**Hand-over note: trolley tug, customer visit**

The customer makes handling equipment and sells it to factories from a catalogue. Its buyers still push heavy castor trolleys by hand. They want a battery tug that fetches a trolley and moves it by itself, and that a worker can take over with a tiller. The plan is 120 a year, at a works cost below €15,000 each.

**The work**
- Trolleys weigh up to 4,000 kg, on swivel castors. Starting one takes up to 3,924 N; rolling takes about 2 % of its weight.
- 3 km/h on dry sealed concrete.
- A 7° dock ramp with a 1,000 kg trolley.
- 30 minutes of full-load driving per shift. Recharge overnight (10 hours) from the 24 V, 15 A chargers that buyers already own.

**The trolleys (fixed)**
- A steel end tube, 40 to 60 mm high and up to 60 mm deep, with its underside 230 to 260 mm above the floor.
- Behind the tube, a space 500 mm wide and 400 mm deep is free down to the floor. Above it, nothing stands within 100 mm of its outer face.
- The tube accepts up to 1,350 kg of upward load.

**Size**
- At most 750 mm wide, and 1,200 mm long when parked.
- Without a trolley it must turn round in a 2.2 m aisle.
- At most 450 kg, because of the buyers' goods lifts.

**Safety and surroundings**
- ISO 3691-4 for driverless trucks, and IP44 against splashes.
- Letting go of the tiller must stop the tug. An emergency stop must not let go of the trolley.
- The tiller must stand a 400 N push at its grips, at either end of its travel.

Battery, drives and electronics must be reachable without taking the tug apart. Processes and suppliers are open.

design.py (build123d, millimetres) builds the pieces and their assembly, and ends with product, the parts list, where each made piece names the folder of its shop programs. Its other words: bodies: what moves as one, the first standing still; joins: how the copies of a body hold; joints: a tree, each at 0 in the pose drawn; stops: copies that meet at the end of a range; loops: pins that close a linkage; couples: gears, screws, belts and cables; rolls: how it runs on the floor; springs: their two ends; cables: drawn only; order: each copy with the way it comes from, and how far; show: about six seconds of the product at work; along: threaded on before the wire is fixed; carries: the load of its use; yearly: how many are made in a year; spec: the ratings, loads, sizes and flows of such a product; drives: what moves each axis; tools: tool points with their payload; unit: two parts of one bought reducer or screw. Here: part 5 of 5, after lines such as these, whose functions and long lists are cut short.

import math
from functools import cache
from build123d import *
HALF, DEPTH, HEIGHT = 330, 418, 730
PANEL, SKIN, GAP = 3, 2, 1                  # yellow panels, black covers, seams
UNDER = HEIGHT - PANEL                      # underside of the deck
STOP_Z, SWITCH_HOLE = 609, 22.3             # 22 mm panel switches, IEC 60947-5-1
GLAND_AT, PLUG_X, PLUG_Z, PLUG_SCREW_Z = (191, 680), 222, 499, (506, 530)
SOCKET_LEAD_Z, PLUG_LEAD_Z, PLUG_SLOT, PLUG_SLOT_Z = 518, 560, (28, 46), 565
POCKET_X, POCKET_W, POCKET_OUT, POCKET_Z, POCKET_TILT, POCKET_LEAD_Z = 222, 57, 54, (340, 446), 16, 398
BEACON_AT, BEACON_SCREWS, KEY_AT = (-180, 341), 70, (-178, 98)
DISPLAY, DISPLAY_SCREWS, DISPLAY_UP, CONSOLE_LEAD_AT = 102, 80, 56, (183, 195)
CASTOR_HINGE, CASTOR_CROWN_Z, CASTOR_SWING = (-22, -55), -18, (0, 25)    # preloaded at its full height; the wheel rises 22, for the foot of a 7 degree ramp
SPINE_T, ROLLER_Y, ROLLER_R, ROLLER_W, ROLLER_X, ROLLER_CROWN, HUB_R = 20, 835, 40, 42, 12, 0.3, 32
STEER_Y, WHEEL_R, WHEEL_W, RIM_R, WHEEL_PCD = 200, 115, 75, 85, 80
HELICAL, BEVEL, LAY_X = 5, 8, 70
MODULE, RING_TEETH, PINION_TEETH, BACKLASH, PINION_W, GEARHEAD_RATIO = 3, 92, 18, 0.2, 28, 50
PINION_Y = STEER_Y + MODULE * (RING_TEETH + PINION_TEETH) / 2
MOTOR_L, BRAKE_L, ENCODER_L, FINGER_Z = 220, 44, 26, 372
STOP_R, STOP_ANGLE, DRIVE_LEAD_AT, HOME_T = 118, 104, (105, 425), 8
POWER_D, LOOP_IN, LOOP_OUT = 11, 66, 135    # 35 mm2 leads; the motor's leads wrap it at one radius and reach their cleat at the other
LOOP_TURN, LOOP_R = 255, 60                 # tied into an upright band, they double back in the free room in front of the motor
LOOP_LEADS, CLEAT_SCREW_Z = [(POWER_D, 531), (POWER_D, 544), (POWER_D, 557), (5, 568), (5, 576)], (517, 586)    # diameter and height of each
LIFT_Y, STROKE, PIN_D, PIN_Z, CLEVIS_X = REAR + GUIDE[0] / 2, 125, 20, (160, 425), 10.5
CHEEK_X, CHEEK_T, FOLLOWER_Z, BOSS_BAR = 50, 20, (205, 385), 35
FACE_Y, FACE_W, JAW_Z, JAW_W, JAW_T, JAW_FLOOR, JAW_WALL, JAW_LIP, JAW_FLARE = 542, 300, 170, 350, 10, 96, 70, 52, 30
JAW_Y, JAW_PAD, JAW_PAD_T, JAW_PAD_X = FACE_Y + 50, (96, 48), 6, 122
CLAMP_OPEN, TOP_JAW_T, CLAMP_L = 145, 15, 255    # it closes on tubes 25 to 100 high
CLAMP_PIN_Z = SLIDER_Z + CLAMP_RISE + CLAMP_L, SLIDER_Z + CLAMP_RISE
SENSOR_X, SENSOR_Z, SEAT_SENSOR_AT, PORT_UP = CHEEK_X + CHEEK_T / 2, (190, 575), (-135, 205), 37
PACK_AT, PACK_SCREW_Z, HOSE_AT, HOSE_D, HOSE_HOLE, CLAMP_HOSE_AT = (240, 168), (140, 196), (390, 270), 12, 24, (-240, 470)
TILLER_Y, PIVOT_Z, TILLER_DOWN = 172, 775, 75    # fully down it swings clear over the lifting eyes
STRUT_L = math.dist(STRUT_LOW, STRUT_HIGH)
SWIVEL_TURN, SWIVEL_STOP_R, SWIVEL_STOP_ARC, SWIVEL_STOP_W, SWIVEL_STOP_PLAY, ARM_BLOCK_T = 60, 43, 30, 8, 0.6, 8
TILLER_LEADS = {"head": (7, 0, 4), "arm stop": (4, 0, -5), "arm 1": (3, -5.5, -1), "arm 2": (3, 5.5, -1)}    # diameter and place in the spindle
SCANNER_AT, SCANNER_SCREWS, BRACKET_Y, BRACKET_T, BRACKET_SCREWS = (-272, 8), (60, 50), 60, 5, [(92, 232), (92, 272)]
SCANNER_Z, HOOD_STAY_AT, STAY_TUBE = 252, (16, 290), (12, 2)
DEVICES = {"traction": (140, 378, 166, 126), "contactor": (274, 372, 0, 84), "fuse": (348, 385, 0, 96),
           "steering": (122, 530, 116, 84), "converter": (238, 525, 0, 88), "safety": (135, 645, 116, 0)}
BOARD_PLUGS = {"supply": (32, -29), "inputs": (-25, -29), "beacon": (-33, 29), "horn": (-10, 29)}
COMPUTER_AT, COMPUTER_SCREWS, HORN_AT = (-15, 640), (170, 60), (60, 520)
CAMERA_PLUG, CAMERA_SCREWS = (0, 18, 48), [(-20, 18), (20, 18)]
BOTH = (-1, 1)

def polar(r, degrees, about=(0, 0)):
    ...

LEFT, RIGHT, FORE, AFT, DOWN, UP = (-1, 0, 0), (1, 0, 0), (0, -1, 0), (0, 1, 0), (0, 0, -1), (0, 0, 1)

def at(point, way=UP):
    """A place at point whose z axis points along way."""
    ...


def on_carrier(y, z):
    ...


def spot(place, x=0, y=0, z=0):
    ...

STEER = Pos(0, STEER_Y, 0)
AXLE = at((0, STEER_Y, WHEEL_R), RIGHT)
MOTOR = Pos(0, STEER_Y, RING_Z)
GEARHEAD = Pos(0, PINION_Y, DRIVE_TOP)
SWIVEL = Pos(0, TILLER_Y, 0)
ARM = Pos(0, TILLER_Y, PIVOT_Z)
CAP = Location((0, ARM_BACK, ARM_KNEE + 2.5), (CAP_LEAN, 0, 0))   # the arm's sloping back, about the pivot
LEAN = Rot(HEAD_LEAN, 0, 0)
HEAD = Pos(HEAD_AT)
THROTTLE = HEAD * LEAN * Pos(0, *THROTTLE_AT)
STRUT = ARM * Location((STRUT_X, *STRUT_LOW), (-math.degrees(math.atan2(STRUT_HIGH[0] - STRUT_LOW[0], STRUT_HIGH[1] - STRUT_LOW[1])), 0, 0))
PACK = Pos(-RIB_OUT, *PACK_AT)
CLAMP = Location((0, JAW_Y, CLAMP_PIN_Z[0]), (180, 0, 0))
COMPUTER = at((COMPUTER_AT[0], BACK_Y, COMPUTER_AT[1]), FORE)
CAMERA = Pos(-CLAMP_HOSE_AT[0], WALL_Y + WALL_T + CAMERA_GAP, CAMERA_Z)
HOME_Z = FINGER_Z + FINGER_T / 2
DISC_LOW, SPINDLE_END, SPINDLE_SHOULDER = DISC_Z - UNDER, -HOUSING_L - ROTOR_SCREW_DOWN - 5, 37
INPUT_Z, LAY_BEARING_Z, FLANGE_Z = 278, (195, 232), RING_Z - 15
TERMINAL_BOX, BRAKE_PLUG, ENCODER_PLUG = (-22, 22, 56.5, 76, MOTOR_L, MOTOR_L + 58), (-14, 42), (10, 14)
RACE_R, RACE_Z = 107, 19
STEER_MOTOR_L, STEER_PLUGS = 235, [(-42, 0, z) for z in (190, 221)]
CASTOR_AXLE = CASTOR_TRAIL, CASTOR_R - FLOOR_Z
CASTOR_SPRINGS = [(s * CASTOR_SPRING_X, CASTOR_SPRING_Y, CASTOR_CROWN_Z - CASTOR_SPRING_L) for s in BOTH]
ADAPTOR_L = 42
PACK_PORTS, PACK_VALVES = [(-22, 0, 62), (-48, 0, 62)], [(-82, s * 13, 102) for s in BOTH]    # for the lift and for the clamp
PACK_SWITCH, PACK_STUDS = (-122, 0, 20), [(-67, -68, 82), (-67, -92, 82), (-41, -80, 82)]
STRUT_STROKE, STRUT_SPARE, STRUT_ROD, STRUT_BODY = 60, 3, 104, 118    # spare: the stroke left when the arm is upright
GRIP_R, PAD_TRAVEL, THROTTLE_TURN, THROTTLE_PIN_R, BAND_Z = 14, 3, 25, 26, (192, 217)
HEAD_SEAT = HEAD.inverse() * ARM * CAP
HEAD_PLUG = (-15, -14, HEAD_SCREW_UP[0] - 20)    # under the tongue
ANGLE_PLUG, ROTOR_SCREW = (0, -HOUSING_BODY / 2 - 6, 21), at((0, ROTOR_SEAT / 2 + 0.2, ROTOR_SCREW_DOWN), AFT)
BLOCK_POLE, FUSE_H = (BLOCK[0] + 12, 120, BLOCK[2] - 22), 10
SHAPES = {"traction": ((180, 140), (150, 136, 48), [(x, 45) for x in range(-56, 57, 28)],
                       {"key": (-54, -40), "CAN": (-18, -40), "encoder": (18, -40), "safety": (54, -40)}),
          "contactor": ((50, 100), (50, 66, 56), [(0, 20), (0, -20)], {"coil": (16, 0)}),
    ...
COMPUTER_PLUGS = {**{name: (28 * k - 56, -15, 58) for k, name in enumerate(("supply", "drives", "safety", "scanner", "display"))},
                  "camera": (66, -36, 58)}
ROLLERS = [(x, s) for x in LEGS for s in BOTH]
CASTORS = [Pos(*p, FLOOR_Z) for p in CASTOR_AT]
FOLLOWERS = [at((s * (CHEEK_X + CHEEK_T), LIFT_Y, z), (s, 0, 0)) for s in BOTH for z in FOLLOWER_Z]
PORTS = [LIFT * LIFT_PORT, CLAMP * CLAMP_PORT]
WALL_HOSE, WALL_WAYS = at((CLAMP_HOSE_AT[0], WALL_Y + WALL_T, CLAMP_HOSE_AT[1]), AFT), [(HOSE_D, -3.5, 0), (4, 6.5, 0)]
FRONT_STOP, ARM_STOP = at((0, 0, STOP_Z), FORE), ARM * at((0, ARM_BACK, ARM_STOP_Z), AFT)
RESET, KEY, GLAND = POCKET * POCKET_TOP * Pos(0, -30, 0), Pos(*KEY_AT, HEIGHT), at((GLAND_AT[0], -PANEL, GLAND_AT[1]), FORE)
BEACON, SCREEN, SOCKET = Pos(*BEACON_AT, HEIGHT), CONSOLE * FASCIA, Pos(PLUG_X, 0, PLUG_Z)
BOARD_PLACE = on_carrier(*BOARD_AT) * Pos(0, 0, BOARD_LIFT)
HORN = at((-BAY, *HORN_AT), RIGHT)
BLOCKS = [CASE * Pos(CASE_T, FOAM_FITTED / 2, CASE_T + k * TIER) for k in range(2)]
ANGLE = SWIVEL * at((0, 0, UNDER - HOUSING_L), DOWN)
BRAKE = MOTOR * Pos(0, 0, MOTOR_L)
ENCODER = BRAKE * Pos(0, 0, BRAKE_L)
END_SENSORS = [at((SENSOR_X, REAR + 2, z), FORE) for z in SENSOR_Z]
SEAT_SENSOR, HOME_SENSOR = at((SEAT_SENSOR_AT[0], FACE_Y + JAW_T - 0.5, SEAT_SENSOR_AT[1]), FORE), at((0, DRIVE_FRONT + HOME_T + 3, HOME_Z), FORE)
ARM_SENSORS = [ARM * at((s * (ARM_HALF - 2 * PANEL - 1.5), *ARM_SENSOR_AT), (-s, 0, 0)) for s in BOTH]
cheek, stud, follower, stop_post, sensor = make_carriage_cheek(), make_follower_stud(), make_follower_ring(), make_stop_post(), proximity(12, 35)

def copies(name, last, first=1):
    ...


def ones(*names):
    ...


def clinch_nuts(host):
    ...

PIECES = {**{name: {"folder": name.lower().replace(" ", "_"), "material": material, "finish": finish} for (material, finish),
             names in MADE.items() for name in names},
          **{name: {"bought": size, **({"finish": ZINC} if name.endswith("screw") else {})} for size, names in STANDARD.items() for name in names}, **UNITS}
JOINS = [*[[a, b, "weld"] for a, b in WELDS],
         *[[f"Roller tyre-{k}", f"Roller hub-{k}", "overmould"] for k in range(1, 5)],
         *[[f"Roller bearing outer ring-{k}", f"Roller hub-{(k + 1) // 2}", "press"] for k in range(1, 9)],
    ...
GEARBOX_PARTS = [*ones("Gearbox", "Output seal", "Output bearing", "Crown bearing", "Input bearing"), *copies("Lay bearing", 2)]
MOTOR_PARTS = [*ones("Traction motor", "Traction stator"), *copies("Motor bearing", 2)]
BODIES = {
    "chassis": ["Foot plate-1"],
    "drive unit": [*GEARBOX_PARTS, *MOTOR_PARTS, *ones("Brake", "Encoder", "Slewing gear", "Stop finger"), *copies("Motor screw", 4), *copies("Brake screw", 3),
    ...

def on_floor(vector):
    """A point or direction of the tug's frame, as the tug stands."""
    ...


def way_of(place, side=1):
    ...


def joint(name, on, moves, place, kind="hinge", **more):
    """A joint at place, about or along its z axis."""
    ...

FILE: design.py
JOINTS = [
    joint("steer", "chassis", "drive unit", MOTOR * Pos(0, 0, RACE_Z), range=[-90, 90]),
    joint("drive wheel", "drive unit", "wheel", AXLE),
    joint("lay shaft", "drive unit", "lay shaft", STEER * Pos(LAY_X, 0, LAY_BEARING_Z[1])),
    joint("traction rotor", "drive unit", "traction rotor", MOTOR),
    joint("steering pinion", "chassis", "pinion", GEARHEAD),
    joint("steering rotor", "chassis", "steering rotor", GEARHEAD * Pos(0, 0, 114)),
    joint("lift", "chassis", "carriage", Pos(0, LIFT_Y, FOLLOWER_Z[1]), "slide", range=[0, STROKE]),
    joint("clamp", "carriage", "top jaw", CLAMP * Pos(0, 0, CLAMP_L), "slide", range=[0, STROKE]),
    *[joint(f"follower {k}", "carriage", f"follower {k}", place * Pos(0, 0, 12)) for k, place in enumerate(FOLLOWERS, 1)],
    *[joint(f"roller {k}", "chassis", f"roller {k}", at((x + s * (ROLLER_X + ROLLER_W / 2), ROLLER_Y, ROLLER_R), RIGHT)) for k,
      (x, s) in enumerate(ROLLERS, 1)],
    *[joint(f"castor {k}", "chassis", f"castor {k}", place * Pos(0, 0, -14)) for k, place in enumerate(CASTORS, 1)],
    *[joint(f"castor arm {k}", f"castor {k}", f"castor arm {k}", place * at((0, *CASTOR_HINGE), RIGHT), range=list(CASTOR_SWING),
            holds_by=[f"Castor arm-{k}", f"Castor spring-{2 * k}"]) for k, place in enumerate(CASTORS, 1)],
    *[joint(f"castor wheel {k}", f"castor arm {k}", f"castor wheel {k}", place * at((0, *CASTOR_AXLE), RIGHT)) for k, place in enumerate(CASTORS, 1)],
    # The wheel steers 1.5 degrees to each degree of the tiller: full lock comes before the arm reaches the console, at any height.
    joint("tiller swivel", "chassis", "tiller base", SWIVEL * Pos(0, 0, UNDER - 20), range=[-SWIVEL_TURN, SWIVEL_TURN], holds_by="hand"),
    # The gas spring doesn't hold a setting: from its lowest, with 18 N m against 11 of weight, it lifts the arm to upright, where the brake is on
    joint("tiller", "tiller base", "tiller", ARM * at((0, 0, 0), RIGHT), range=[0, TILLER_DOWN], holds_by=ones("Gas spring body", "Gas spring rod")),
    joint("strut swing", "tiller base", "strut rod", STRUT * at((0, 0, 0), RIGHT)),
    joint("strut", "strut rod", "strut body", STRUT * Pos(0, 0, STRUT_ROD), "slide", range=[STRUT_SPARE - STRUT_STROKE, STRUT_SPARE]),
    # Throttle and pad spring back by the head's own springs, which are not drawn
    joint("throttle", "tiller", "throttle", THROTTLE * at((0, 0, 0), RIGHT), range=[-THROTTLE_TURN, THROTTLE_TURN], holds_by=ones("Throttle", "Tiller head")),
    joint("belly pad", "tiller", "belly pad", HEAD * LEAN * Pos(0, 8, 250), "slide", range=[-PAD_TRAVEL, 0], holds_by=ones("Belly pad", "Tiller head"))]


def put(names, way=UP, travel=60):
    return {"put": [names] if isinstance(names, str) else names, "from": on_floor(way), "travel": travel}


def threaded_in(names, *moves):
    """A step of several straight moves, listed from the place outward."""
    return {"put": [names] if isinstance(names, str) else names, "path": [on_floor(move) for move in moves]}


def group(name, *steps):
    return {"group": name, "steps": list(steps)}


def pair(name, travel=60, count=1, inward=False):
    """The left copies from the left and the right ones from the right; inward: each from the middle."""
    return [put(copies(name, count), RIGHT if inward else LEFT, travel), put(copies(name, 2 * count, count + 1), LEFT if inward else RIGHT, travel)]


def roller_steps(k):
    out, inward = [(side * ROLLERS[k - 1][1], 0, 0) for side in (1, -1)]
    return [group(f"roller {k}", put(f"Roller hub-{k}"), put(f"Roller tyre-{k}", out, 40),
                  put([f"Roller bearing outer ring-{2 * k}", f"Roller bearing inner ring-{2 * k}"], out, 40), put(f"Roller spacer-{k}", inward, 40),
                  put([f"Roller bearing outer ring-{2 * k - 1}", f"Roller bearing inner ring-{2 * k - 1}"], inward, 40), put(f"Roller shim-{k}", inward, 40)),
            put(f"@roller {k}", DOWN, 90)]


ORDER = [
    # the chassis weldment
    put("Foot plate-1"), *pair("Clevis lug", 30), put("Back plate-1"), *pair("Guide"), put("Main plate-1", LEFT), put("Drive deck-1", RIGHT),
    put("Main plate-2", RIGHT), put("Tiller plate-1"), put("Eye beam-1", UP, 80), put("Home bracket-1", FORE), put("Battery rail-1", RIGHT),
    put(copies("Front lug", 2), FORE), put("Left floor-1", LEFT), put("Right floor-1", RIGHT), *pair("Rear wall"), put("Camera shelf-1", AFT), put(copies("Rear post", 2), FORE),
    put(copies("Front wing", 2), FORE),
    put("Left post-1", LEFT), put("Right post-1", RIGHT), put(copies("Skid", 2), DOWN), put("Corner guard-1", FORE, 110),
    put(copies("Lifting eye", 4), UP, 80), put(copies("Eye screw", 4), FORE, 30), put(copies("Eye screw", 8, 5), AFT, 30),
    *pair("Window trim", 20, inward=True), put(copies("Battery slide", 2), UP, 10),
    # legs and castors
    group("legs", put("Cross beam-1"), put("Beam plate-1"), *pair("Beam cap"), put(copies("Leg spine", 2), AFT), put(copies("Leg channel", 2), UP, 100),
          *[step for k in range(1, 5) for step in roller_steps(k)], *pair("Roller axle", 130),
          *[put(f"{name}-{k}", way, 25) for name in ("Pin collar", "Pin nut") for k, way in ((5, RIGHT), (6, LEFT))],
          *[step for k, (_, s) in enumerate(ROLLERS, 1) for step in (put(f"Leg cheek-{k}", (s, 0, 0), 15),
                  put(copies("Cheek screw", 2 * k, 2 * k - 1), (s, 0, 0), 35), threaded_in(copies("Cheek nut", 2 * k, 2 * k - 1), (-18 * s, 0, 0), (0, 0, -40)))]),
    put("@legs", DOWN), put(copies("Leg screw", 6, 5), UP, 35), threaded_in(copies("Leg screw", 4), (0, 0, 35), (0, -480, 0)),
    *[put([*[f"Castor {part}-{k}" for part in ("plate", "fork", "arm", "wheel")], *copies("Castor spring", 2 * k, 2 * k - 1)], DOWN, 100) for k in (1, 2)],
    put(copies("Castor screw", 8), DOWN, 14),
    # the tiller's swivel
    group("swivel", put("Swivel housing-1"), put(ones("Swivel bearing outer ring", "Swivel bearing inner ring"), UP, 20), put("Swivel spacer-1", DOWN, 35),
          put(["Swivel bearing outer ring-2", "Swivel bearing inner ring-2"], DOWN, 20)),
    threaded_in("@swivel", (0, 0, -70), (0, -280, 0)), threaded_in(copies("Housing screw", 4), (0, 0, -70), (0, -280, 0)),
    group("deck", put("Deck-1"), put(clinch_nuts("Deck-1"), DOWN, 10), put("Grommet-1", UP, 10), put("Swivel seal-1", UP, 10),
          put(ones("Beacon base", "Beacon lens", "Beacon lamp")),
          put(copies("Beacon screw", 2), DOWN, 20), put("Key switch-1"), put("Panel nut-3", DOWN, 40),
          group("console", put("Console-1"), *pair("Console cheek"), put([*ones("Display", "Display glass"), *copies("Display key", 5)], way_of(SCREEN), 30),
                put(copies("Display screw", 4), way_of(SCREEN, -1), 12)),
          put("@console"), put(copies("Console screw", 2), UP, 10)),
    # steering and drive
    put(copies("Position sensor", 2), FORE, 20), put(copies("Sensor nut", 2), FORE, 30),
    group("rear splash", put("Rear splash plate-1"), put("Grommet-3", UP, 10)), put(copies("Stay", 4), DOWN, 20),
    threaded_in("@rear splash", (0, 0, -40), (0, -62, 0), (0, 0, -260)), put("Front splash plate-1", FORE, 180), put(copies("Splash screw", 4), DOWN, 75),
    put("Hose grommet-1", LEFT, 15), put("Bung-1", RIGHT, 15), put(["Wall grommet-1", "Camera grommet-1"], AFT, 15),
    put("Power pack-1", LEFT, 30), put(copies("Pack screw", 2), RIGHT, 30),
    group("drive", put([*GEARBOX_PARTS, *ones("Output shaft", "Lay shaft", "Input pinion")]),
          group("wheel", put("Wheel hub-1"), put("Drive tyre-1", LEFT, 80)), put("@wheel", LEFT, 60), put(copies("Wheel screw", 5), LEFT, 30),
          put([*MOTOR_PARTS, "Traction rotor-1"], UP, 30), put(copies("Motor screw", 4), UP, 30), put(ones("Slewing gear", "Slewing race"), UP, 300),
          put(copies("Gear screw", 8), UP, 40),
          put(ones("Brake", "Brake disc"), UP, 70), put(copies("Brake screw", 3), UP, 60), put(ones("Encoder", "Encoder disc"), UP, 30),
          put(copies("Encoder screw", 2), UP, 35)),
    put("@drive", DOWN, 560), threaded_in(copies("Race screw", 8), (0, 0, 285), (0, -350, 0)), threaded_in("Stop finger-1", (0, -2, 0), (0, 0, 30), (0, -130, 0)),
    put(copies("Finger screw", 2), FORE, 30), put(copies("Stop post", 2), UP, 10), put(copies("Post screw", 2), UP, 55),
    put("Position sensor-3", FORE, 20), put("Sensor nut-3", FORE, 30), put("Lead cleat-1", RIGHT, 15), put(copies("Cleat screw", 2), RIGHT, 35),
    group("steering gear", put(ones("Steering gearhead", "Steering shaft", "Steering motor", "Steering rotor")), put("Pinion key-1", RIGHT, 10),
          put("Steering pinion-1", DOWN, 45), put("Pinion collar-1", DOWN, 10), put("Pinion screw-1", DOWN, 30)),
    put("@steering gear", UP, 450), put(copies("Gearhead screw", 4), UP, 25),
    # the coupling
    group("carriage", put("Jaw-1"), put("Carriage face-1"), put(copies("Carriage cheek", 2), FORE), put(copies("Carriage boss", 2), FORE),
          put(copies("Clamp lug", 2), AFT), *[put([f"Follower stud-{k}", f"Follower ring-{k}"], way_of(place), 45) for k, place in enumerate(FOLLOWERS, 1)],
          *pair("Follower nut", 22, 2, inward=True), *pair("Side puck", 30, 2), *pair("Puck screw", 35, 2), put(copies("Jaw pad", 2)),
          put("Position sensor-4", FORE, 20), put("Sensor nut-4", FORE, 30),
          group("top jaw", put("Top jaw-1"), put("Jaw slider-1"), put(copies("Clamp lug", 4, 3)), put(copies("Jaw pad", 4, 3), DOWN, 10)),
          put(copies("Slide washer", 4), AFT, 10), put("@top jaw", AFT, 80), put(copies("Slide washer", 8, 5), FORE, 10), put(copies("Slider screw", 4), FORE, 35),
          put(ones("Clamp barrel", "Clamp rod"), AFT), put("Port adaptor-2", LEFT, 15), put(ones("Cylinder barrel", "Cylinder rod"), FORE),
          put(["Upper pin-1", *copies("Lower pin", 3, 2)], LEFT, 170), put(copies("Pin collar", 4, 2), RIGHT, 30), put(copies("Pin nut", 4, 2), RIGHT, 30)),
    put("@carriage", UP, 620), put("Lower pin-1", LEFT, 160), put("Pin collar-1", RIGHT, 90), put("Pin nut-1", RIGHT, 90), *pair("Guide bung", 15),
    threaded_in("Port adaptor-1", (0, -95, 0), (0, 0, -220)),
    # electrics
    group("scanner", put("Scanner bracket-1"), put("Scanner-1", FORE), put(copies("Scanner screw", 4), AFT, 15)),
    threaded_in("@scanner", (0, 0, 20), (0, -170, 0)), put(copies("Bracket screw", 2), LEFT, 20),
    threaded_in("Scan baffle-1", (0, 5, 0), (-180, 0, 0)), put(copies("Baffle screw", 2), LEFT, 15),
    put("Camera-1", UP, 30), put(copies("Camera screw", 2), DOWN, 20),
    group("electronics", put("Electronics plate-1"),
          put(ones("Traction controller", "Contactor", "Fuse block", "Steering controller", "Converter", "Safety controller"), LEFT),
          put(copies("Device screw", 16), LEFT, 15),
          put(copies("Board spacer", 4), LEFT, 10), put("Output board-1", LEFT, 10), put(copies("Board screw", 4), LEFT, 20)),
    put("@electronics", LEFT, 30), put(copies("Plate screw", 4), LEFT, 25),
    put("Navigation computer-1", UP, 140), put(copies("Computer screw", 4), FORE, 15), put("Horn-1", RIGHT, 20), put("Horn screw-1", RIGHT, 15),
    # deck and tiller
    put("@deck", UP, 80), put(copies("Deck screw", 4), UP, 15), put("Service lid-1"), put(copies("Lid screw", 4), UP, 10),
    group("tiller", put("Tiller spindle-1"), put(copies("Tiller fork", 2)), put("Strut lug-1"), put("Swivel stop-1", DOWN, 15), put("Tiller rest-1"),
          put("Spindle grommet-1", UP, 15), *pair("Arm sensor", 14, inward=True), *pair("Arm sensor nut", 15),
          group("arm", put("Tiller arm-1"), put(clinch_nuts("Tiller arm-1"), AFT, 10), put("Tiller block-1", AFT), *pair("Tiller boss", 20),
                put(copies("Tiller cam", 2), DOWN, 20), put("Tiller back-1", AFT), put("Tiller cap-1", AFT), *pair("Pivot bush", 20),
                put(["Stop switch-2", "Stop knob-2"], AFT, 40), threaded_in("Panel nut-2", (0, -29, 0), (0, 0, 66), (0, -50, 0)),
                put(ones("Gas spring rod", "Gas spring body"), way_of(STRUT, -1), 230), threaded_in("Strut spacer-1", (0, -12, 0), (0, 0, 130)),
                put("Strut pin-1", LEFT, 100), put("Strut nut-1", RIGHT, 15)),
          put("@arm", UP, 70), *pair("Pivot pin", 40), put("Pivot nut-1", RIGHT, 14), put("Pivot nut-2", LEFT, 14), put("Strut screw-1", RIGHT, 25),
          put("Access plate-1", FORE), put(copies("Access screw", 4), FORE, 10),
          put(ones("Tiller head", "Head band", "Belly pad", "Throttle"), way_of(CAP), 90), put(copies("Head screw", 2), way_of(CAP * at((0, 0, 0), AFT)), 20)),
    put("@tiller", UP, 90), put("Spindle nut-1", DOWN, 40), threaded_in(ones("Angle sensor", "Angle rotor"), (0, 0, -41), (0, -230, 0)),
    put(copies("Angle screw", 2), DOWN, 40), put("Rotor screw-1", FORE, 10),
    # battery and covers
    group("battery", put("Battery case-1"), put(copies("Battery shelf", 3), RIGHT, 140), put(copies("Battery foam", 6, 3), RIGHT, 140),
          put(copies("Battery block", 2), RIGHT, 140),
          group("strap 1", put("Battery strap-1"), put("Battery foam-1", LEFT, 10), put("Battery handle-1", RIGHT), put(copies("Handle screw", 2), LEFT, 15)),
          group("strap 2", put("Battery strap-2"), put("Battery foam-2", LEFT, 10)), put("@strap 1", RIGHT, 50), put("@strap 2", RIGHT, 50),
          put(ones("Battery fuse", "Fuse screw"), UP, 30),
          put(["Strap screw-1", "Strap screw-3"], FORE, 15), put(["Strap screw-2", "Strap screw-4"], AFT, 15),
          threaded_in(["Strap nut-1", "Strap nut-3"], (0, 10, 0), (30, 0, 0)), threaded_in(["Strap nut-2", "Strap nut-4"], (0, -10, 0), (30, 0, 0))),
    put("@battery", RIGHT, 180), put(copies("Case screw", 2), RIGHT, 15),
    put("Left panel-1", LEFT), put("Right panel-1", RIGHT), put("Left screw-1", LEFT, 20), put(copies("Right screw", 4), RIGHT, 20),
    put(copies("Rear screw", 4), AFT, 15),
    group("hood", put("Hood-1"), put(clinch_nuts("Hood-1"), LEFT, 10), put("Hood front-1", FORE)), put("@hood", FORE, 110), put("Hood screw-1", LEFT, 20),
    put("Stay-5", FORE, 50), put("Stay screw-1", RIGHT, 80),
    *[group(side, put(f"{side}-1"), put(clinch_nuts(f"{side}-1"), DOWN, 10)) for side in ("Left shoulder", "Right shoulder")],
    put("@Left shoulder", LEFT), put("@Right shoulder", RIGHT), put(copies("Shoulder screw", 4), UP, 12),
    group("left hatch", put("Left hatch-1"), put(copies("Hatch hook", 2), RIGHT, 15)), threaded_in("@left hatch", (0, 0, 12), (-30, 0, 0)),
    group("right hatch", put("Right hatch-1"), put(copies("Hatch hook", 4, 3), LEFT, 15)), threaded_in("@right hatch", (0, 0, 12), (30, 0, 0)),
    *pair("Hatch screw", 25),
    group("upper front", put("Upper panel-1"), put("Corner plate-1", FORE), put("Gland-1", FORE, 20), put("Panel nut-5", AFT, 15),
          put(ones("Stop switch", "Stop knob"), FORE, 40), put("Panel nut-1", AFT, 35),
          put(copies("Blank", 2), FORE, 10), put("Plug grommet-1", FORE, 10),
          put([*ones("Battery socket", "Battery plug"), *copies("Connector screw", 4)], FORE, 20), put(copies("Socket screw", 2), AFT, 15)),
    group("lower front", put("Lower panel-1"), put(copies("Knockout plug", 2), FORE, 10)),
    group("strip", put("Front strip-1"), put("Pocket-1", FORE), put("Grommet-2", AFT, 10),
          group("reset", put("Button plate-1"), put(clinch_nuts("Button plate-1"), FORE, 5), put("Reset button-1", way_of(RESET), 35),
                put("Panel nut-4", way_of(RESET, -1), 30)),
          put("@reset", UP, 50), put(copies("Button plate screw", 2), AFT, 10)),
    put("@upper front", FORE, 50), put("@lower front", FORE, 70), put("@strip", FORE, 50), put(copies("Front screw", 5), FORE, 20),
    put(copies("Corner screw", 4), FORE, 20)]


# ---------------------------------------------------------------- cables and hoses
def run(d, finish, *corners, on="chassis"):
    """A cable on one body, along straight runs between corners, bent at 3.3 diameters."""
    corners = [Vector(*c) for c in corners]
    ways = [(b - a).normalized() for a, b in zip(corners, corners[1:])]
    points = [(corners[0], ways[0])]
    for corner, a, b in zip(corners[1:], ways, ways[1:]):
        reach = 3.3 * d * math.tan(math.radians(a.get_angle(b)) / 2)
        points += [(corner - a * reach, a), (corner + b * reach, b)]
    points.append((corners[-1], ways[-1]))
    points = [point for k, point in enumerate(points) if k == 0 or (point[0] - points[k - 1][0]).dot(point[1]) > 1]
    return {"d": d, "finish": finish, "through": [[on, on_floor(p), on_floor(way)] for p, way in points]}


def joined(*runs):
    """One cable from several runs; it hangs free between them."""
    return {**runs[0], "through": [point for cable in runs for point in cable["through"]]}


def stud(name, k):
    return spot(on_carrier(*DEVICES[name][:2]), *SHAPES[name][2][k], SHAPES[name][1][2] + 12)


def plug(name, k):
    if name == "board":
        return spot(BOARD_PLACE, *BOARD_PLUGS[k], 10)
    return spot(on_carrier(*DEVICES[name][:2]), *SHAPES[name][3][k], SHAPES[name][1][2] + 12)


def into(end, layer, y, z, bend=35):
    """Corners in the left bay: from (y, z) along the plane x = layer, squarely where there is room, and into a plug or stud."""
    square = [(layer, end[1], z)] if min(abs(y - end[1]), abs(z - end[2])) > bend else []
    return [(layer, y, z), *square, (layer, *end[1:]), end]


def link(d, finish, start, end, layer):
    """From one plug or stud on the electronics plate to another."""
    return run(d, finish, start, *into(end, layer, *start[1:], 7 * d))


def pole(tier, side, z=0):
    return spot(BLOCKS[tier], BLOCK_POLE[0], side * BLOCK_POLE[1], BLOCK_POLE[2] + z)


def from_plug(finish, x, lane, *corners):
    """From the battery plug through its grommet, up behind the panel, through a slack loop over the battery, and across under the deck."""
    return run(POWER_D, finish, (x, -PANEL - 0.3, PLUG_LEAD_Z), (x, BEHIND, PLUG_LEAD_Z), (x, BEHIND, 680), (x, 98, 680), (x, 155, 596), (x, 210, 680),
               (x, lane, 680), *corners)


def from_charger(k, finish, end, layer):
    """One of three leads side by side: from the charger's socket back over the battery, and across through both loom windows."""
    x, lane = GLAND_AT[0] - 4 * k, 254 - 4 * k
    return run(4, finish, (x, *spot(GLAND, z=-14)[1:]), (x, 29, GLAND_AT[1]), (x, 29, 642), (x, lane, 642), (120, lane, 642), (80, lane, 668),
               *into(end, layer, lane, 668))


def from_drive(k, finish, lane, end, layer):
    """From the motor's terminal box round the brake, doubling back to the cleat: the bend rolls along as the wheel steers. Then through the loom window."""
    d, z = LOOP_LEADS[k]
    around = lambda angle: ["drive unit", on_floor((*polar(LOOP_IN, angle, (0, STEER_Y)), z)), on_floor((*polar(1, angle + 90), 0))]
    cable = run(d, finish, (-LOOP_OUT, STEER_Y - 13, z), (-LOOP_OUT, lane, z), (-LOOP_OUT, lane, 650), *into(end, layer, lane, 650, 7 * d))
    x, y = polar(LOOP_IN + LOOP_R, LOOP_TURN, (0, STEER_Y))
    bight = [((x + LOOP_R, y), FORE), ((x, y - LOOP_R), LEFT), ((-LOOP_OUT, y - LOOP_R + x + LOOP_OUT), AFT)]
    cable["through"][:0] = [*[around(angle) for angle in (109, 180, LOOP_TURN)], *[["chassis", on_floor((*p, z)), on_floor(way)] for p, way in bight]]
    return cable


def from_tiller(name, top, lane, drop, layer, *corners):
    """Through the hinge, from top down the hollow spindle to drop below it, and through the loom window to the safety controller."""
    d, x, y = TILLER_LEADS[name]
    down, low = (x, TILLER_Y + y), UNDER + SPINDLE_END - drop
    cable = run(d, SIGNAL, *corners, (*down, PIVOT_Z + top), (*down, low), (lane[0], down[1], low), (*lane, low),
                *into(plug("safety", name), layer, lane[1], low, 7 * d))
    above = [["tiller" if p[2] > PIVOT_Z else "tiller base", p, way] for _, p, way in cable["through"] if p[2] > HEIGHT]
    return {**cable, "through": [*above, ["tiller base", on_floor((*down, HEIGHT)), DOWN], *cable["through"][len(above):]]}


def from_computer(name, lane, z, *corners):
    """Forward from its port, and clear of the service opening."""
    x, y, port_z = spot(COMPUTER, *COMPUTER_PLUGS[name])
    return run(5, SIGNAL, (x, y, port_z), (x, lane, port_z), *[(x, lane, z)] * (z != port_z), *corners)


def from_pack(d, finish, start, z, end, layer):
    return run(d, finish, spot(PACK, *start), (*spot(PACK, *start)[:2], z), *into(end, layer, spot(PACK, *start)[1], z, 7 * d))


PLUS, MINUS, PHASE, SIGNAL = "red rubber", "black rubber", "#e06a10 rubber", "grey rubber"
NEAR, MIDDLE, FAR = -258, -264, -270    # planes in which the signal cables run
BEHIND = 38                             # and the battery's leads, behind the front panel
PORT_Z, CLAMP_PORT_Z, COMPUTER_Z = PIN_Z[0] + PORT_UP, CLAMP_PIN_Z[0] - PORT_UP, spot(COMPUTER, *COMPUTER_PLUGS["supply"])[2]
HOSE_SAG_Z = 330    # the loop's bend rolls up from here by half the lift
HOSE_OUT, LEAD_OUT = [spot(WALL_HOSE, x, y) for _, x, y in WALL_WAYS]
SCANNER_PLUGS = [(SCANNER_AT[0] + x, SCANNER_AT[1] + 30, SCANNER_Z + 46) for x in (18, -18)]
# Rails
#   24 V battery, 75 Ah, with a 300 A fuse on its plus pole: both poles go to the 250 A connector on the front, and on from its plug in 35 mm2.
#     Plus goes to the 250 A fuse, then through the 250 A contactor to the traction controller (110 A rated, 190 A at the 3924 N pull, 240 A for seconds)
#     and the pump (50 A, 10 mm2, own fuse; it runs only at rest); through a 30 A fuse to the steering drive (20 A rated, 45 A peak, 6 mm2).
#     Full pull with steering and controls takes 241 A. The minus leads meet on the traction controller's stud; all studs have rubber boots.
#     The 15 A charger's socket has two leads of 2.5 mm2: plus goes through a 20 A fuse to the battery's side of the fuse block, minus to that stud.
#   24 V key line, 10 A fuse: the converter, and the logic of both drives, so that the traction controller can precharge and call for the contactor.
#   24 V control, 6 A, from the converter: safety controller with its outputs (3 A), scanner, computer, display, sensors and the output board (1 A).
# Stop circuit
#   Both stop buttons and the scanner go in two channels to the safety controller. Two of its force-guided contacts lie in series with the contactor's coil,
#     and two with the brake's, after the traction controller's outputs; the contactor's mirror contact is read back before each reset.
#   Each drive's safe torque off has its own two-channel cable from the safety controller. So a stop cuts torque, drops the contactor and applies the brake,
#     whatever the drives or the computer do.
#   Pump relay and both seat valves hang on its two-pole monitored outputs, and are dead in a stop and while the tug moves: the trolley stays lifted and clamped.
# Drivers and inputs
#   Traction motor and its encoder: traction controller; the encoder's two channels go on to the safety controller, for speed and the scanner's fields.
#   Steering motor and its absolute encoder: steering drive, which repeats the angle to the safety controller; the home sensor checks it at straight ahead.
#   Reset, tiller head, both arm sensors, angle sensor, the lift's end sensors, the jaw's tube sensor and the pressure switches: safety controller.
#     It allows towing only with the tube seen and both pressures reached, and no driving while the charger's plug works its socket's inhibit contact.
#   Beacon and horn: output board, switched by the safety controller.
#   Speed and steering demands and odometry: CAN from the navigation computer to the traction controller and on to the steering drive.
#   Display by CAN, scanner, safety controller and camera by Ethernet: navigation computer, which also feeds the camera. There is no fan.
CABLES = [
    # battery to socket; plug to fuse, contactor and traction controller; the charger's plus, minus and inhibit
    run(POWER_D, PLUS, pole(0, -1), (*pole(0, -1)[:2], 385), (*pole(1, 1)[:2], 385), pole(1, 1, -20)),
    run(POWER_D, PLUS, pole(1, -1, FUSE_H + 8), (*pole(1, -1)[:2], 635), (250, BEHIND, 635), (250, BEHIND, 575), (PLUG_X - 8, BEHIND, SOCKET_LEAD_Z),
        (PLUG_X - 8, PANEL + 1, SOCKET_LEAD_Z)),
    run(POWER_D, MINUS, pole(0, 1), (*pole(0, 1)[:2], 335), (314, 348, 420), (314, 348, 655), (300, BEHIND, 655), (300, BEHIND, 545),
        (PLUG_X + 8, BEHIND, SOCKET_LEAD_Z), (PLUG_X + 8, PANEL + 1, SOCKET_LEAD_Z)),
    from_plug(PLUS, PLUG_X - 6, 268, (-254, 268, 680), (-254, 268, 560), (-254, stud("fuse", 0)[1], 490), (-254, *stud("fuse", 0)[1:]), stud("fuse", 0)),
    from_plug(MINUS, PLUG_X + 6, 282, *into(stud("traction", 1), -314, 282, 680)),
    link(POWER_D, PLUS, stud("fuse", 1), stud("contactor", 1), -272), link(POWER_D, PLUS, stud("contactor", 0), stud("traction", 0), -272),
    from_charger(0, PLUS, plug("fuse", "charger"), -232), from_charger(1, MINUS, stud("traction", 1), -284),
    from_charger(2, SIGNAL, plug("safety", "charger"), -280),
    # traction and steering
    *[from_drive(k, PHASE, 330 - 13 * k, stud("traction", 4 - k), 12 * k - 302) for k in range(3)],
    from_drive(3, SIGNAL, 293, plug("safety", "brake"), NEAR), from_drive(4, SIGNAL, 240, plug("traction", "encoder"), MIDDLE),
    run(4, SIGNAL, spot(BRAKE, *BRAKE_PLUG, BRAKE_L + 8), spot(BRAKE, *BRAKE_PLUG, BRAKE_L + 30), spot(BRAKE, BRAKE_PLUG[0], 70, BRAKE_L + 30),
        spot(MOTOR, BRAKE_PLUG[0], 70, TERMINAL_BOX[5]), on="drive unit"),
    run(4, SIGNAL, spot(ENCODER, *ENCODER_PLUG, ENCODER_L + 8), spot(ENCODER, *ENCODER_PLUG, ENCODER_L + 22), spot(ENCODER, ENCODER_PLUG[0], 66, ENCODER_L + 22),
        spot(MOTOR, ENCODER_PLUG[0], 66, TERMINAL_BOX[5]), on="drive unit"),
    run(8, PHASE, spot(GEARHEAD, *STEER_PLUGS[0]), spot(GEARHEAD, -110, *STEER_PLUGS[0][1:]), (-110, PINION_Y, 610),
        *into(plug("steering", "motor"), -246, PINION_Y, 610, 56)),
    run(5, SIGNAL, spot(GEARHEAD, *STEER_PLUGS[1]), spot(GEARHEAD, -102, *STEER_PLUGS[1][1:]), (-102, PINION_Y, 619),
        *into(plug("steering", "encoder"), FAR, PINION_Y, 619)),
    link(5, PLUS, plug("fuse", "steering"), plug("steering", "power"), -246), link(5, MINUS, stud("traction", 1), plug("steering", "power"), -252),
    # the stop circuit
    link(5, SIGNAL, plug("safety", "contactor"), plug("contactor", "coil"), NEAR), link(6, SIGNAL, plug("safety", "traction"), plug("traction", "safety"), MIDDLE),
    link(5, SIGNAL, plug("safety", "steering"), plug("steering", "safety"), NEAR), link(5, SIGNAL, plug("traction", "encoder"), plug("safety", "speed"), FAR),
    run(4, SIGNAL, spot(HOME_SENSOR, z=40), spot(HOME_SENSOR, z=54), (-132, 12, HOME_Z), (-132, 12, 640), (-132, 214, 640),
        *into(plug("safety", "home"), MIDDLE, 214, 640)),
    # hydraulics; the clamp's hose and the tube sensor's lead hang in a loop beside the mast
    run(HOSE_D, MINUS, spot(PACK, *PACK_PORTS[0]), (*spot(PACK, *PACK_PORTS[0])[:2], HOSE_AT[1]), (-215, *HOSE_AT), (-90, *HOSE_AT), (0, 365, PORT_Z),
        spot(PORTS[0], z=ADAPTOR_L)),
    joined(run(HOSE_D, MINUS, spot(PACK, *PACK_PORTS[1]), (*spot(PACK, *PACK_PORTS[1])[:2], 286), (HOSE_OUT[0], 364, 286), (HOSE_OUT[0], 364, HOSE_OUT[2]),
               (HOSE_OUT[0], 460, HOSE_OUT[2]), (HOSE_OUT[0], 460, HOSE_SAG_Z)),
           run(HOSE_D, MINUS, (-185, 535, HOSE_SAG_Z), (-185, 535, CLAMP_PORT_Z), (-120, JAW_Y, CLAMP_PORT_Z), spot(PORTS[1], z=ADAPTOR_L), on="carriage")),
    joined(run(4, SIGNAL, *into(plug("safety", "seated"), FAR, 390, 600)[::-1], (LEAD_OUT[0], 390, 560), (LEAD_OUT[0], 390, LEAD_OUT[2]),
               (LEAD_OUT[0], 435, LEAD_OUT[2]), (LEAD_OUT[0], 435, SEAT_SENSOR_AT[1] + 70)),
           run(4, SIGNAL, (-160, 497, SEAT_SENSOR_AT[1]), spot(SEAT_SENSOR, z=54.5), spot(SEAT_SENSOR, z=40), on="carriage")),
    from_pack(7, PLUS, PACK_STUDS[0], 285, stud("traction", 0), -282), from_pack(7, MINUS, PACK_STUDS[1], 285, stud("traction", 1), -294),
    from_pack(4, SIGNAL, PACK_STUDS[2], 294, plug("safety", "pump"), NEAR),
    *[from_pack(4, SIGNAL, valve, 290, plug("safety", "valves"), FAR) for valve in PACK_VALVES],
    run(4, SIGNAL, spot(PACK, *PACK_SWITCH), (-296, *spot(PACK, *PACK_SWITCH)[1:]), *into(plug("safety", "pressure"), -296, PACK_AT[0], 595)),
    run(4, SIGNAL, spot(END_SENSORS[0], z=40), spot(END_SENSORS[0], z=62), (*DRIVE_LEAD_AT, SENSOR_Z[0]), (*DRIVE_LEAD_AT, 660), (DRIVE_LEAD_AT[0], 292, 660),
        *into(plug("safety", "lift low"), NEAR, 292, 660)),
    run(4, SIGNAL, spot(END_SENSORS[1], z=40), spot(END_SENSORS[1], z=60), (112, 400, SENSOR_Z[1]), (112, 400, 666), (112, 292, 666),
        *into(plug("safety", "lift high"), MIDDLE, 292, 666)),
    # key line and control supply
    run(5, SIGNAL, spot(KEY, -9, 3, -27), *into(plug("fuse", "control"), FAR, *spot(KEY, 0, 3, -27)[1:])),
    run(5, SIGNAL, spot(KEY, -9, -3, -27), *into(plug("converter", "key"), NEAR, *spot(KEY, 0, -3, -27)[1:])),
    link(4, SIGNAL, plug("converter", "key"), plug("traction", "key"), -244), link(4, SIGNAL, plug("converter", "key"), plug("steering", "key"), -234),
    link(5, MINUS, stud("traction", 1), plug("converter", "minus"), -246), link(5, SIGNAL, plug("converter", "out 1"), plug("board", "supply"), -226),
    link(5, SIGNAL, plug("converter", "out 2"), plug("safety", "supply"), FAR), link(5, SIGNAL, plug("board", "inputs"), plug("safety", "board"), MIDDLE),
    # the computer, and the drives' CAN
    from_computer("supply", 382, COMPUTER_Z, *into(plug("converter", "out 1"), -232, 382, COMPUTER_Z)),
    from_computer("drives", 374, COMPUTER_Z, *into(plug("traction", "CAN"), -252, 374, COMPUTER_Z)),
    link(5, SIGNAL, plug("traction", "CAN"), plug("steering", "CAN"), -246),
    from_computer("safety", 345, COMPUTER_Z, *into(plug("safety", "computer"), FAR, 345, COMPUTER_Z)),
    from_computer("scanner", 345, 692, (SCANNER_PLUGS[1][0], 345, 692), (*SCANNER_PLUGS[1][:2], 692), SCANNER_PLUGS[1]),
    from_computer("display", 345, 692, (CONSOLE_LEAD_AT[0], 345, 692), (*CONSOLE_LEAD_AT, 692), (*CONSOLE_LEAD_AT, HEIGHT + 16), spot(SCREEN, 13, 0, -18)),
    from_computer("camera", 372, 640, (200, 372, 640), (240, 385, 590), (240, 385, CLAMP_HOSE_AT[1]), (240, 438, CLAMP_HOSE_AT[1]), spot(CAMERA, *CAMERA_PLUG)),
    # scanner, stops and warnings
    run(6, SIGNAL, SCANNER_PLUGS[0], (*SCANNER_PLUGS[0][:2], 450), *into(plug("safety", "scanner"), -276, 70, 500)),
    run(5, SIGNAL, spot(FRONT_STOP, z=-30), (0, 55, STOP_Z), (-125, 55, STOP_Z), (-125, 222, STOP_Z), *into(plug("safety", "front stop"), FAR, 222, STOP_Z)),
    run(4, SIGNAL, spot(RESET, z=-26), spot(RESET, z=-41.3), (POCKET_X, 34, POCKET_LEAD_Z), (198, 34, 440), (198, 34, 655), (198, 262, 655),
        *into(plug("safety", "reset"), FAR, 262, 655)),
    run(4, SIGNAL, spot(HORN, 0, -40, 36), spot(HORN, 0, -40, 52), (-118, 232, HORN_AT[1] - 40), (-118, 232, 608), *into(plug("board", "horn"), -200, 232, 608)),
    run(4, SIGNAL, spot(BEACON), (*BEACON_AT, 706), *into(plug("board", "beacon"), -214, BEACON_AT[1], 706)),
    # the tiller
    run(5, SIGNAL, spot(ANGLE, *ANGLE_PLUG), spot(ANGLE, 0, -74, ANGLE_PLUG[2]), *into(plug("safety", "angle"), MIDDLE, *spot(ANGLE, 0, -74, ANGLE_PLUG[2])[1:])),
    from_tiller("head", 40, (-100, 252), 24, -266, spot(HEAD * HEAD_SEAT, *HEAD_PLUG), spot(HEAD * HEAD_SEAT, *HEAD_PLUG[:2], -5),
                spot(ARM, -22, 13, 170), spot(ARM, -22, 13, 85)),
    from_tiller("arm stop", 40, (-108, 238), 18, NEAR, spot(ARM_STOP, z=-30), spot(ARM_STOP, z=-46), spot(ARM_STOP, 0, 24, -46)),
    *[from_tiller(name, -27, (-115, 224 + 2 * k), 8 + 4 * k, MIDDLE, spot(sensor, z=17), (TILLER_LEADS[name][1], *spot(sensor)[1:]))
      for k, (name, sensor) in enumerate(zip(("arm 1", "arm 2"), ARM_SENSORS), 1)]]

product = {
    "name": "Automated trolley tug with tiller, 4000 kg",
    "yearly": 120,
    "pieces": PIECES,
    "bodies": BODIES,
    "joins": JOINS,
    "joints": JOINTS,
    "stops": [*[{"joint": "lift", "at": z, "between": ones("Cylinder rod", "Cylinder barrel")} for z in (0, STROKE)],
              *[{"joint": "clamp", "at": z, "between": ones("Clamp rod", "Clamp barrel")} for z in (0, STROKE)],
              *[{"joint": "tiller swivel", "at": s * SWIVEL_TURN, "between": ones("Swivel stop", "Tiller plate")} for s in BOTH],
              {"joint": "tiller", "at": 0, "between": ones("Tiller back", "Tiller fork")},
              {"joint": "tiller", "at": TILLER_DOWN, "between": ones("Tiller arm", "Tiller rest")},
              *[{"joint": "throttle", "at": s * THROTTLE_TURN, "between": ones("Throttle", "Tiller head")} for s in BOTH],
              *[{"joint": "belly pad", "at": z, "between": ones("Belly pad", "Tiller head")} for z in (-PAD_TRAVEL, 0)]],
    "loops": [{"between": ["strut body", "tiller"], "at": on_floor(spot(STRUT, z=STRUT_L)), "axis": on_floor(RIGHT)}],
    # Each castor spring: wire 2.5, 18 outside, 10 turns with ground ends, 54.5 free, 13.4 N/mm
    "springs": [{"copy": f"Castor spring-{2 * k + n - 2}", "from": [f"castor arm {k}", on_floor(spot(place, *p))],
                 "to": [f"castor {k}", on_floor(spot(place, *p[:2], CASTOR_CROWN_Z))]} for k, place in enumerate(CASTORS, 1) for n, p in enumerate(CASTOR_SPRINGS, 1)],
    "couples": [{"follows": "lay shaft", "drive": "drive wheel", "ratio": BEVEL, "between": ones("Lay shaft", "Output shaft"), "unit": True},
                {"follows": "traction rotor", "drive": "lay shaft", "ratio": -HELICAL, "between": ones("Input pinion", "Lay shaft"), "unit": True},
                {"follows": "steering pinion", "drive": "steer", "ratio": -RING_TEETH / PINION_TEETH, "between": ones("Steering pinion", "Slewing gear")},
                {"follows": "steering rotor", "drive": "steering pinion", "ratio": GEARHEAD_RATIO, "between": ones("Steering rotor", "Steering shaft"),
                 "unit": True}],
    # Traction: 6.9 N m x 40 x 0.94 at full speed; the 3924 N pull takes 451 N m, a starting pull that the motor's temperature sensor limits in time.
    # Steering: 1.27 N m x 50 x 92 / 18 x 0.75.
    # Lift: up to its own relief valve's 112 bar on a bore of 40. Clamp: 120 bar on 32, relieved at 130.
    # Both less the return springs; their brakes are the pack's seat valves
    "drives": [{"joint": "drive wheel", "by": ones("Traction stator", "Traction rotor"), "rated": 260, "peak": 560, "speed": 415, "brake": True},
               {"joint": "steer", "by": ones("Steering motor", "Steering rotor"), "rated": 240, "peak": 480, "speed": 60},
               {"joint": "lift", "by": ones("Cylinder barrel", "Cylinder rod"), "rated": 13500, "peak": 13500, "speed": 25, "brake": True},
               {"joint": "clamp", "by": ones("Clamp barrel", "Clamp rod"), "rated": 9200, "peak": 10000, "speed": 40, "brake": True}],
    "rolls": {"along": on_floor(AFT), "driven_by": "drive wheel",
              "wheels": [["drive wheel", "Drive tyre-1"], *[[f"roller {k}", f"Roller tyre-{k}"] for k in range(1, 5)],
                         *[[f"castor wheel {k}", f"Castor wheel-{k}"] for k in (1, 2)]]},
    # The pressure switch stops the lift at 102 bar, with 1210 kg on the jaw: that keeps 5.7 kN on the drive wheel at full pull, the castors' springs allowed for.
    "tools": [{"on": "Jaw-1", "at": on_floor((0, JAW_Y, JAW_Z + JAW_T)), "payload_kg": 1210}],
    "carries": [{"on": ["Jaw-1"], "newtons": 11900}],
    "cables": CABLES,
    "order": ORDER,

    "show": [{"move": {"drive wheel": -240}, "seconds": 1.2}, {"move": {"lift": STROKE}, "seconds": 0.9}, {"move": {"clamp": CLAMP_OPEN - 40}, "seconds": 0.6},
             {"light": True, "seconds": 0.3}, {"move": {"drive wheel": 0}, "seconds": 1.2},
             {"move": {"tiller": 55, "throttle": 20}, "seconds": 0.7}, {"move": {"steer": 75, "tiller swivel": 50}, "seconds": 0.9},
             {"move": {"steer": 0, "tiller swivel": 0, "tiller": 0, "throttle": 0, "lift": 0, "clamp": 0}, "seconds": 1.2}],
    "spec": {"grams": 385000, "size": [None, 2 * HALF, 1357], "volts": 24, "watts": 2000, "ip": 44,
             "loads": [{"on": "Jaw-1", "newtons": 3924, "way": on_floor(AFT)}, {"joint": "tiller", "newtons": 400}]}}
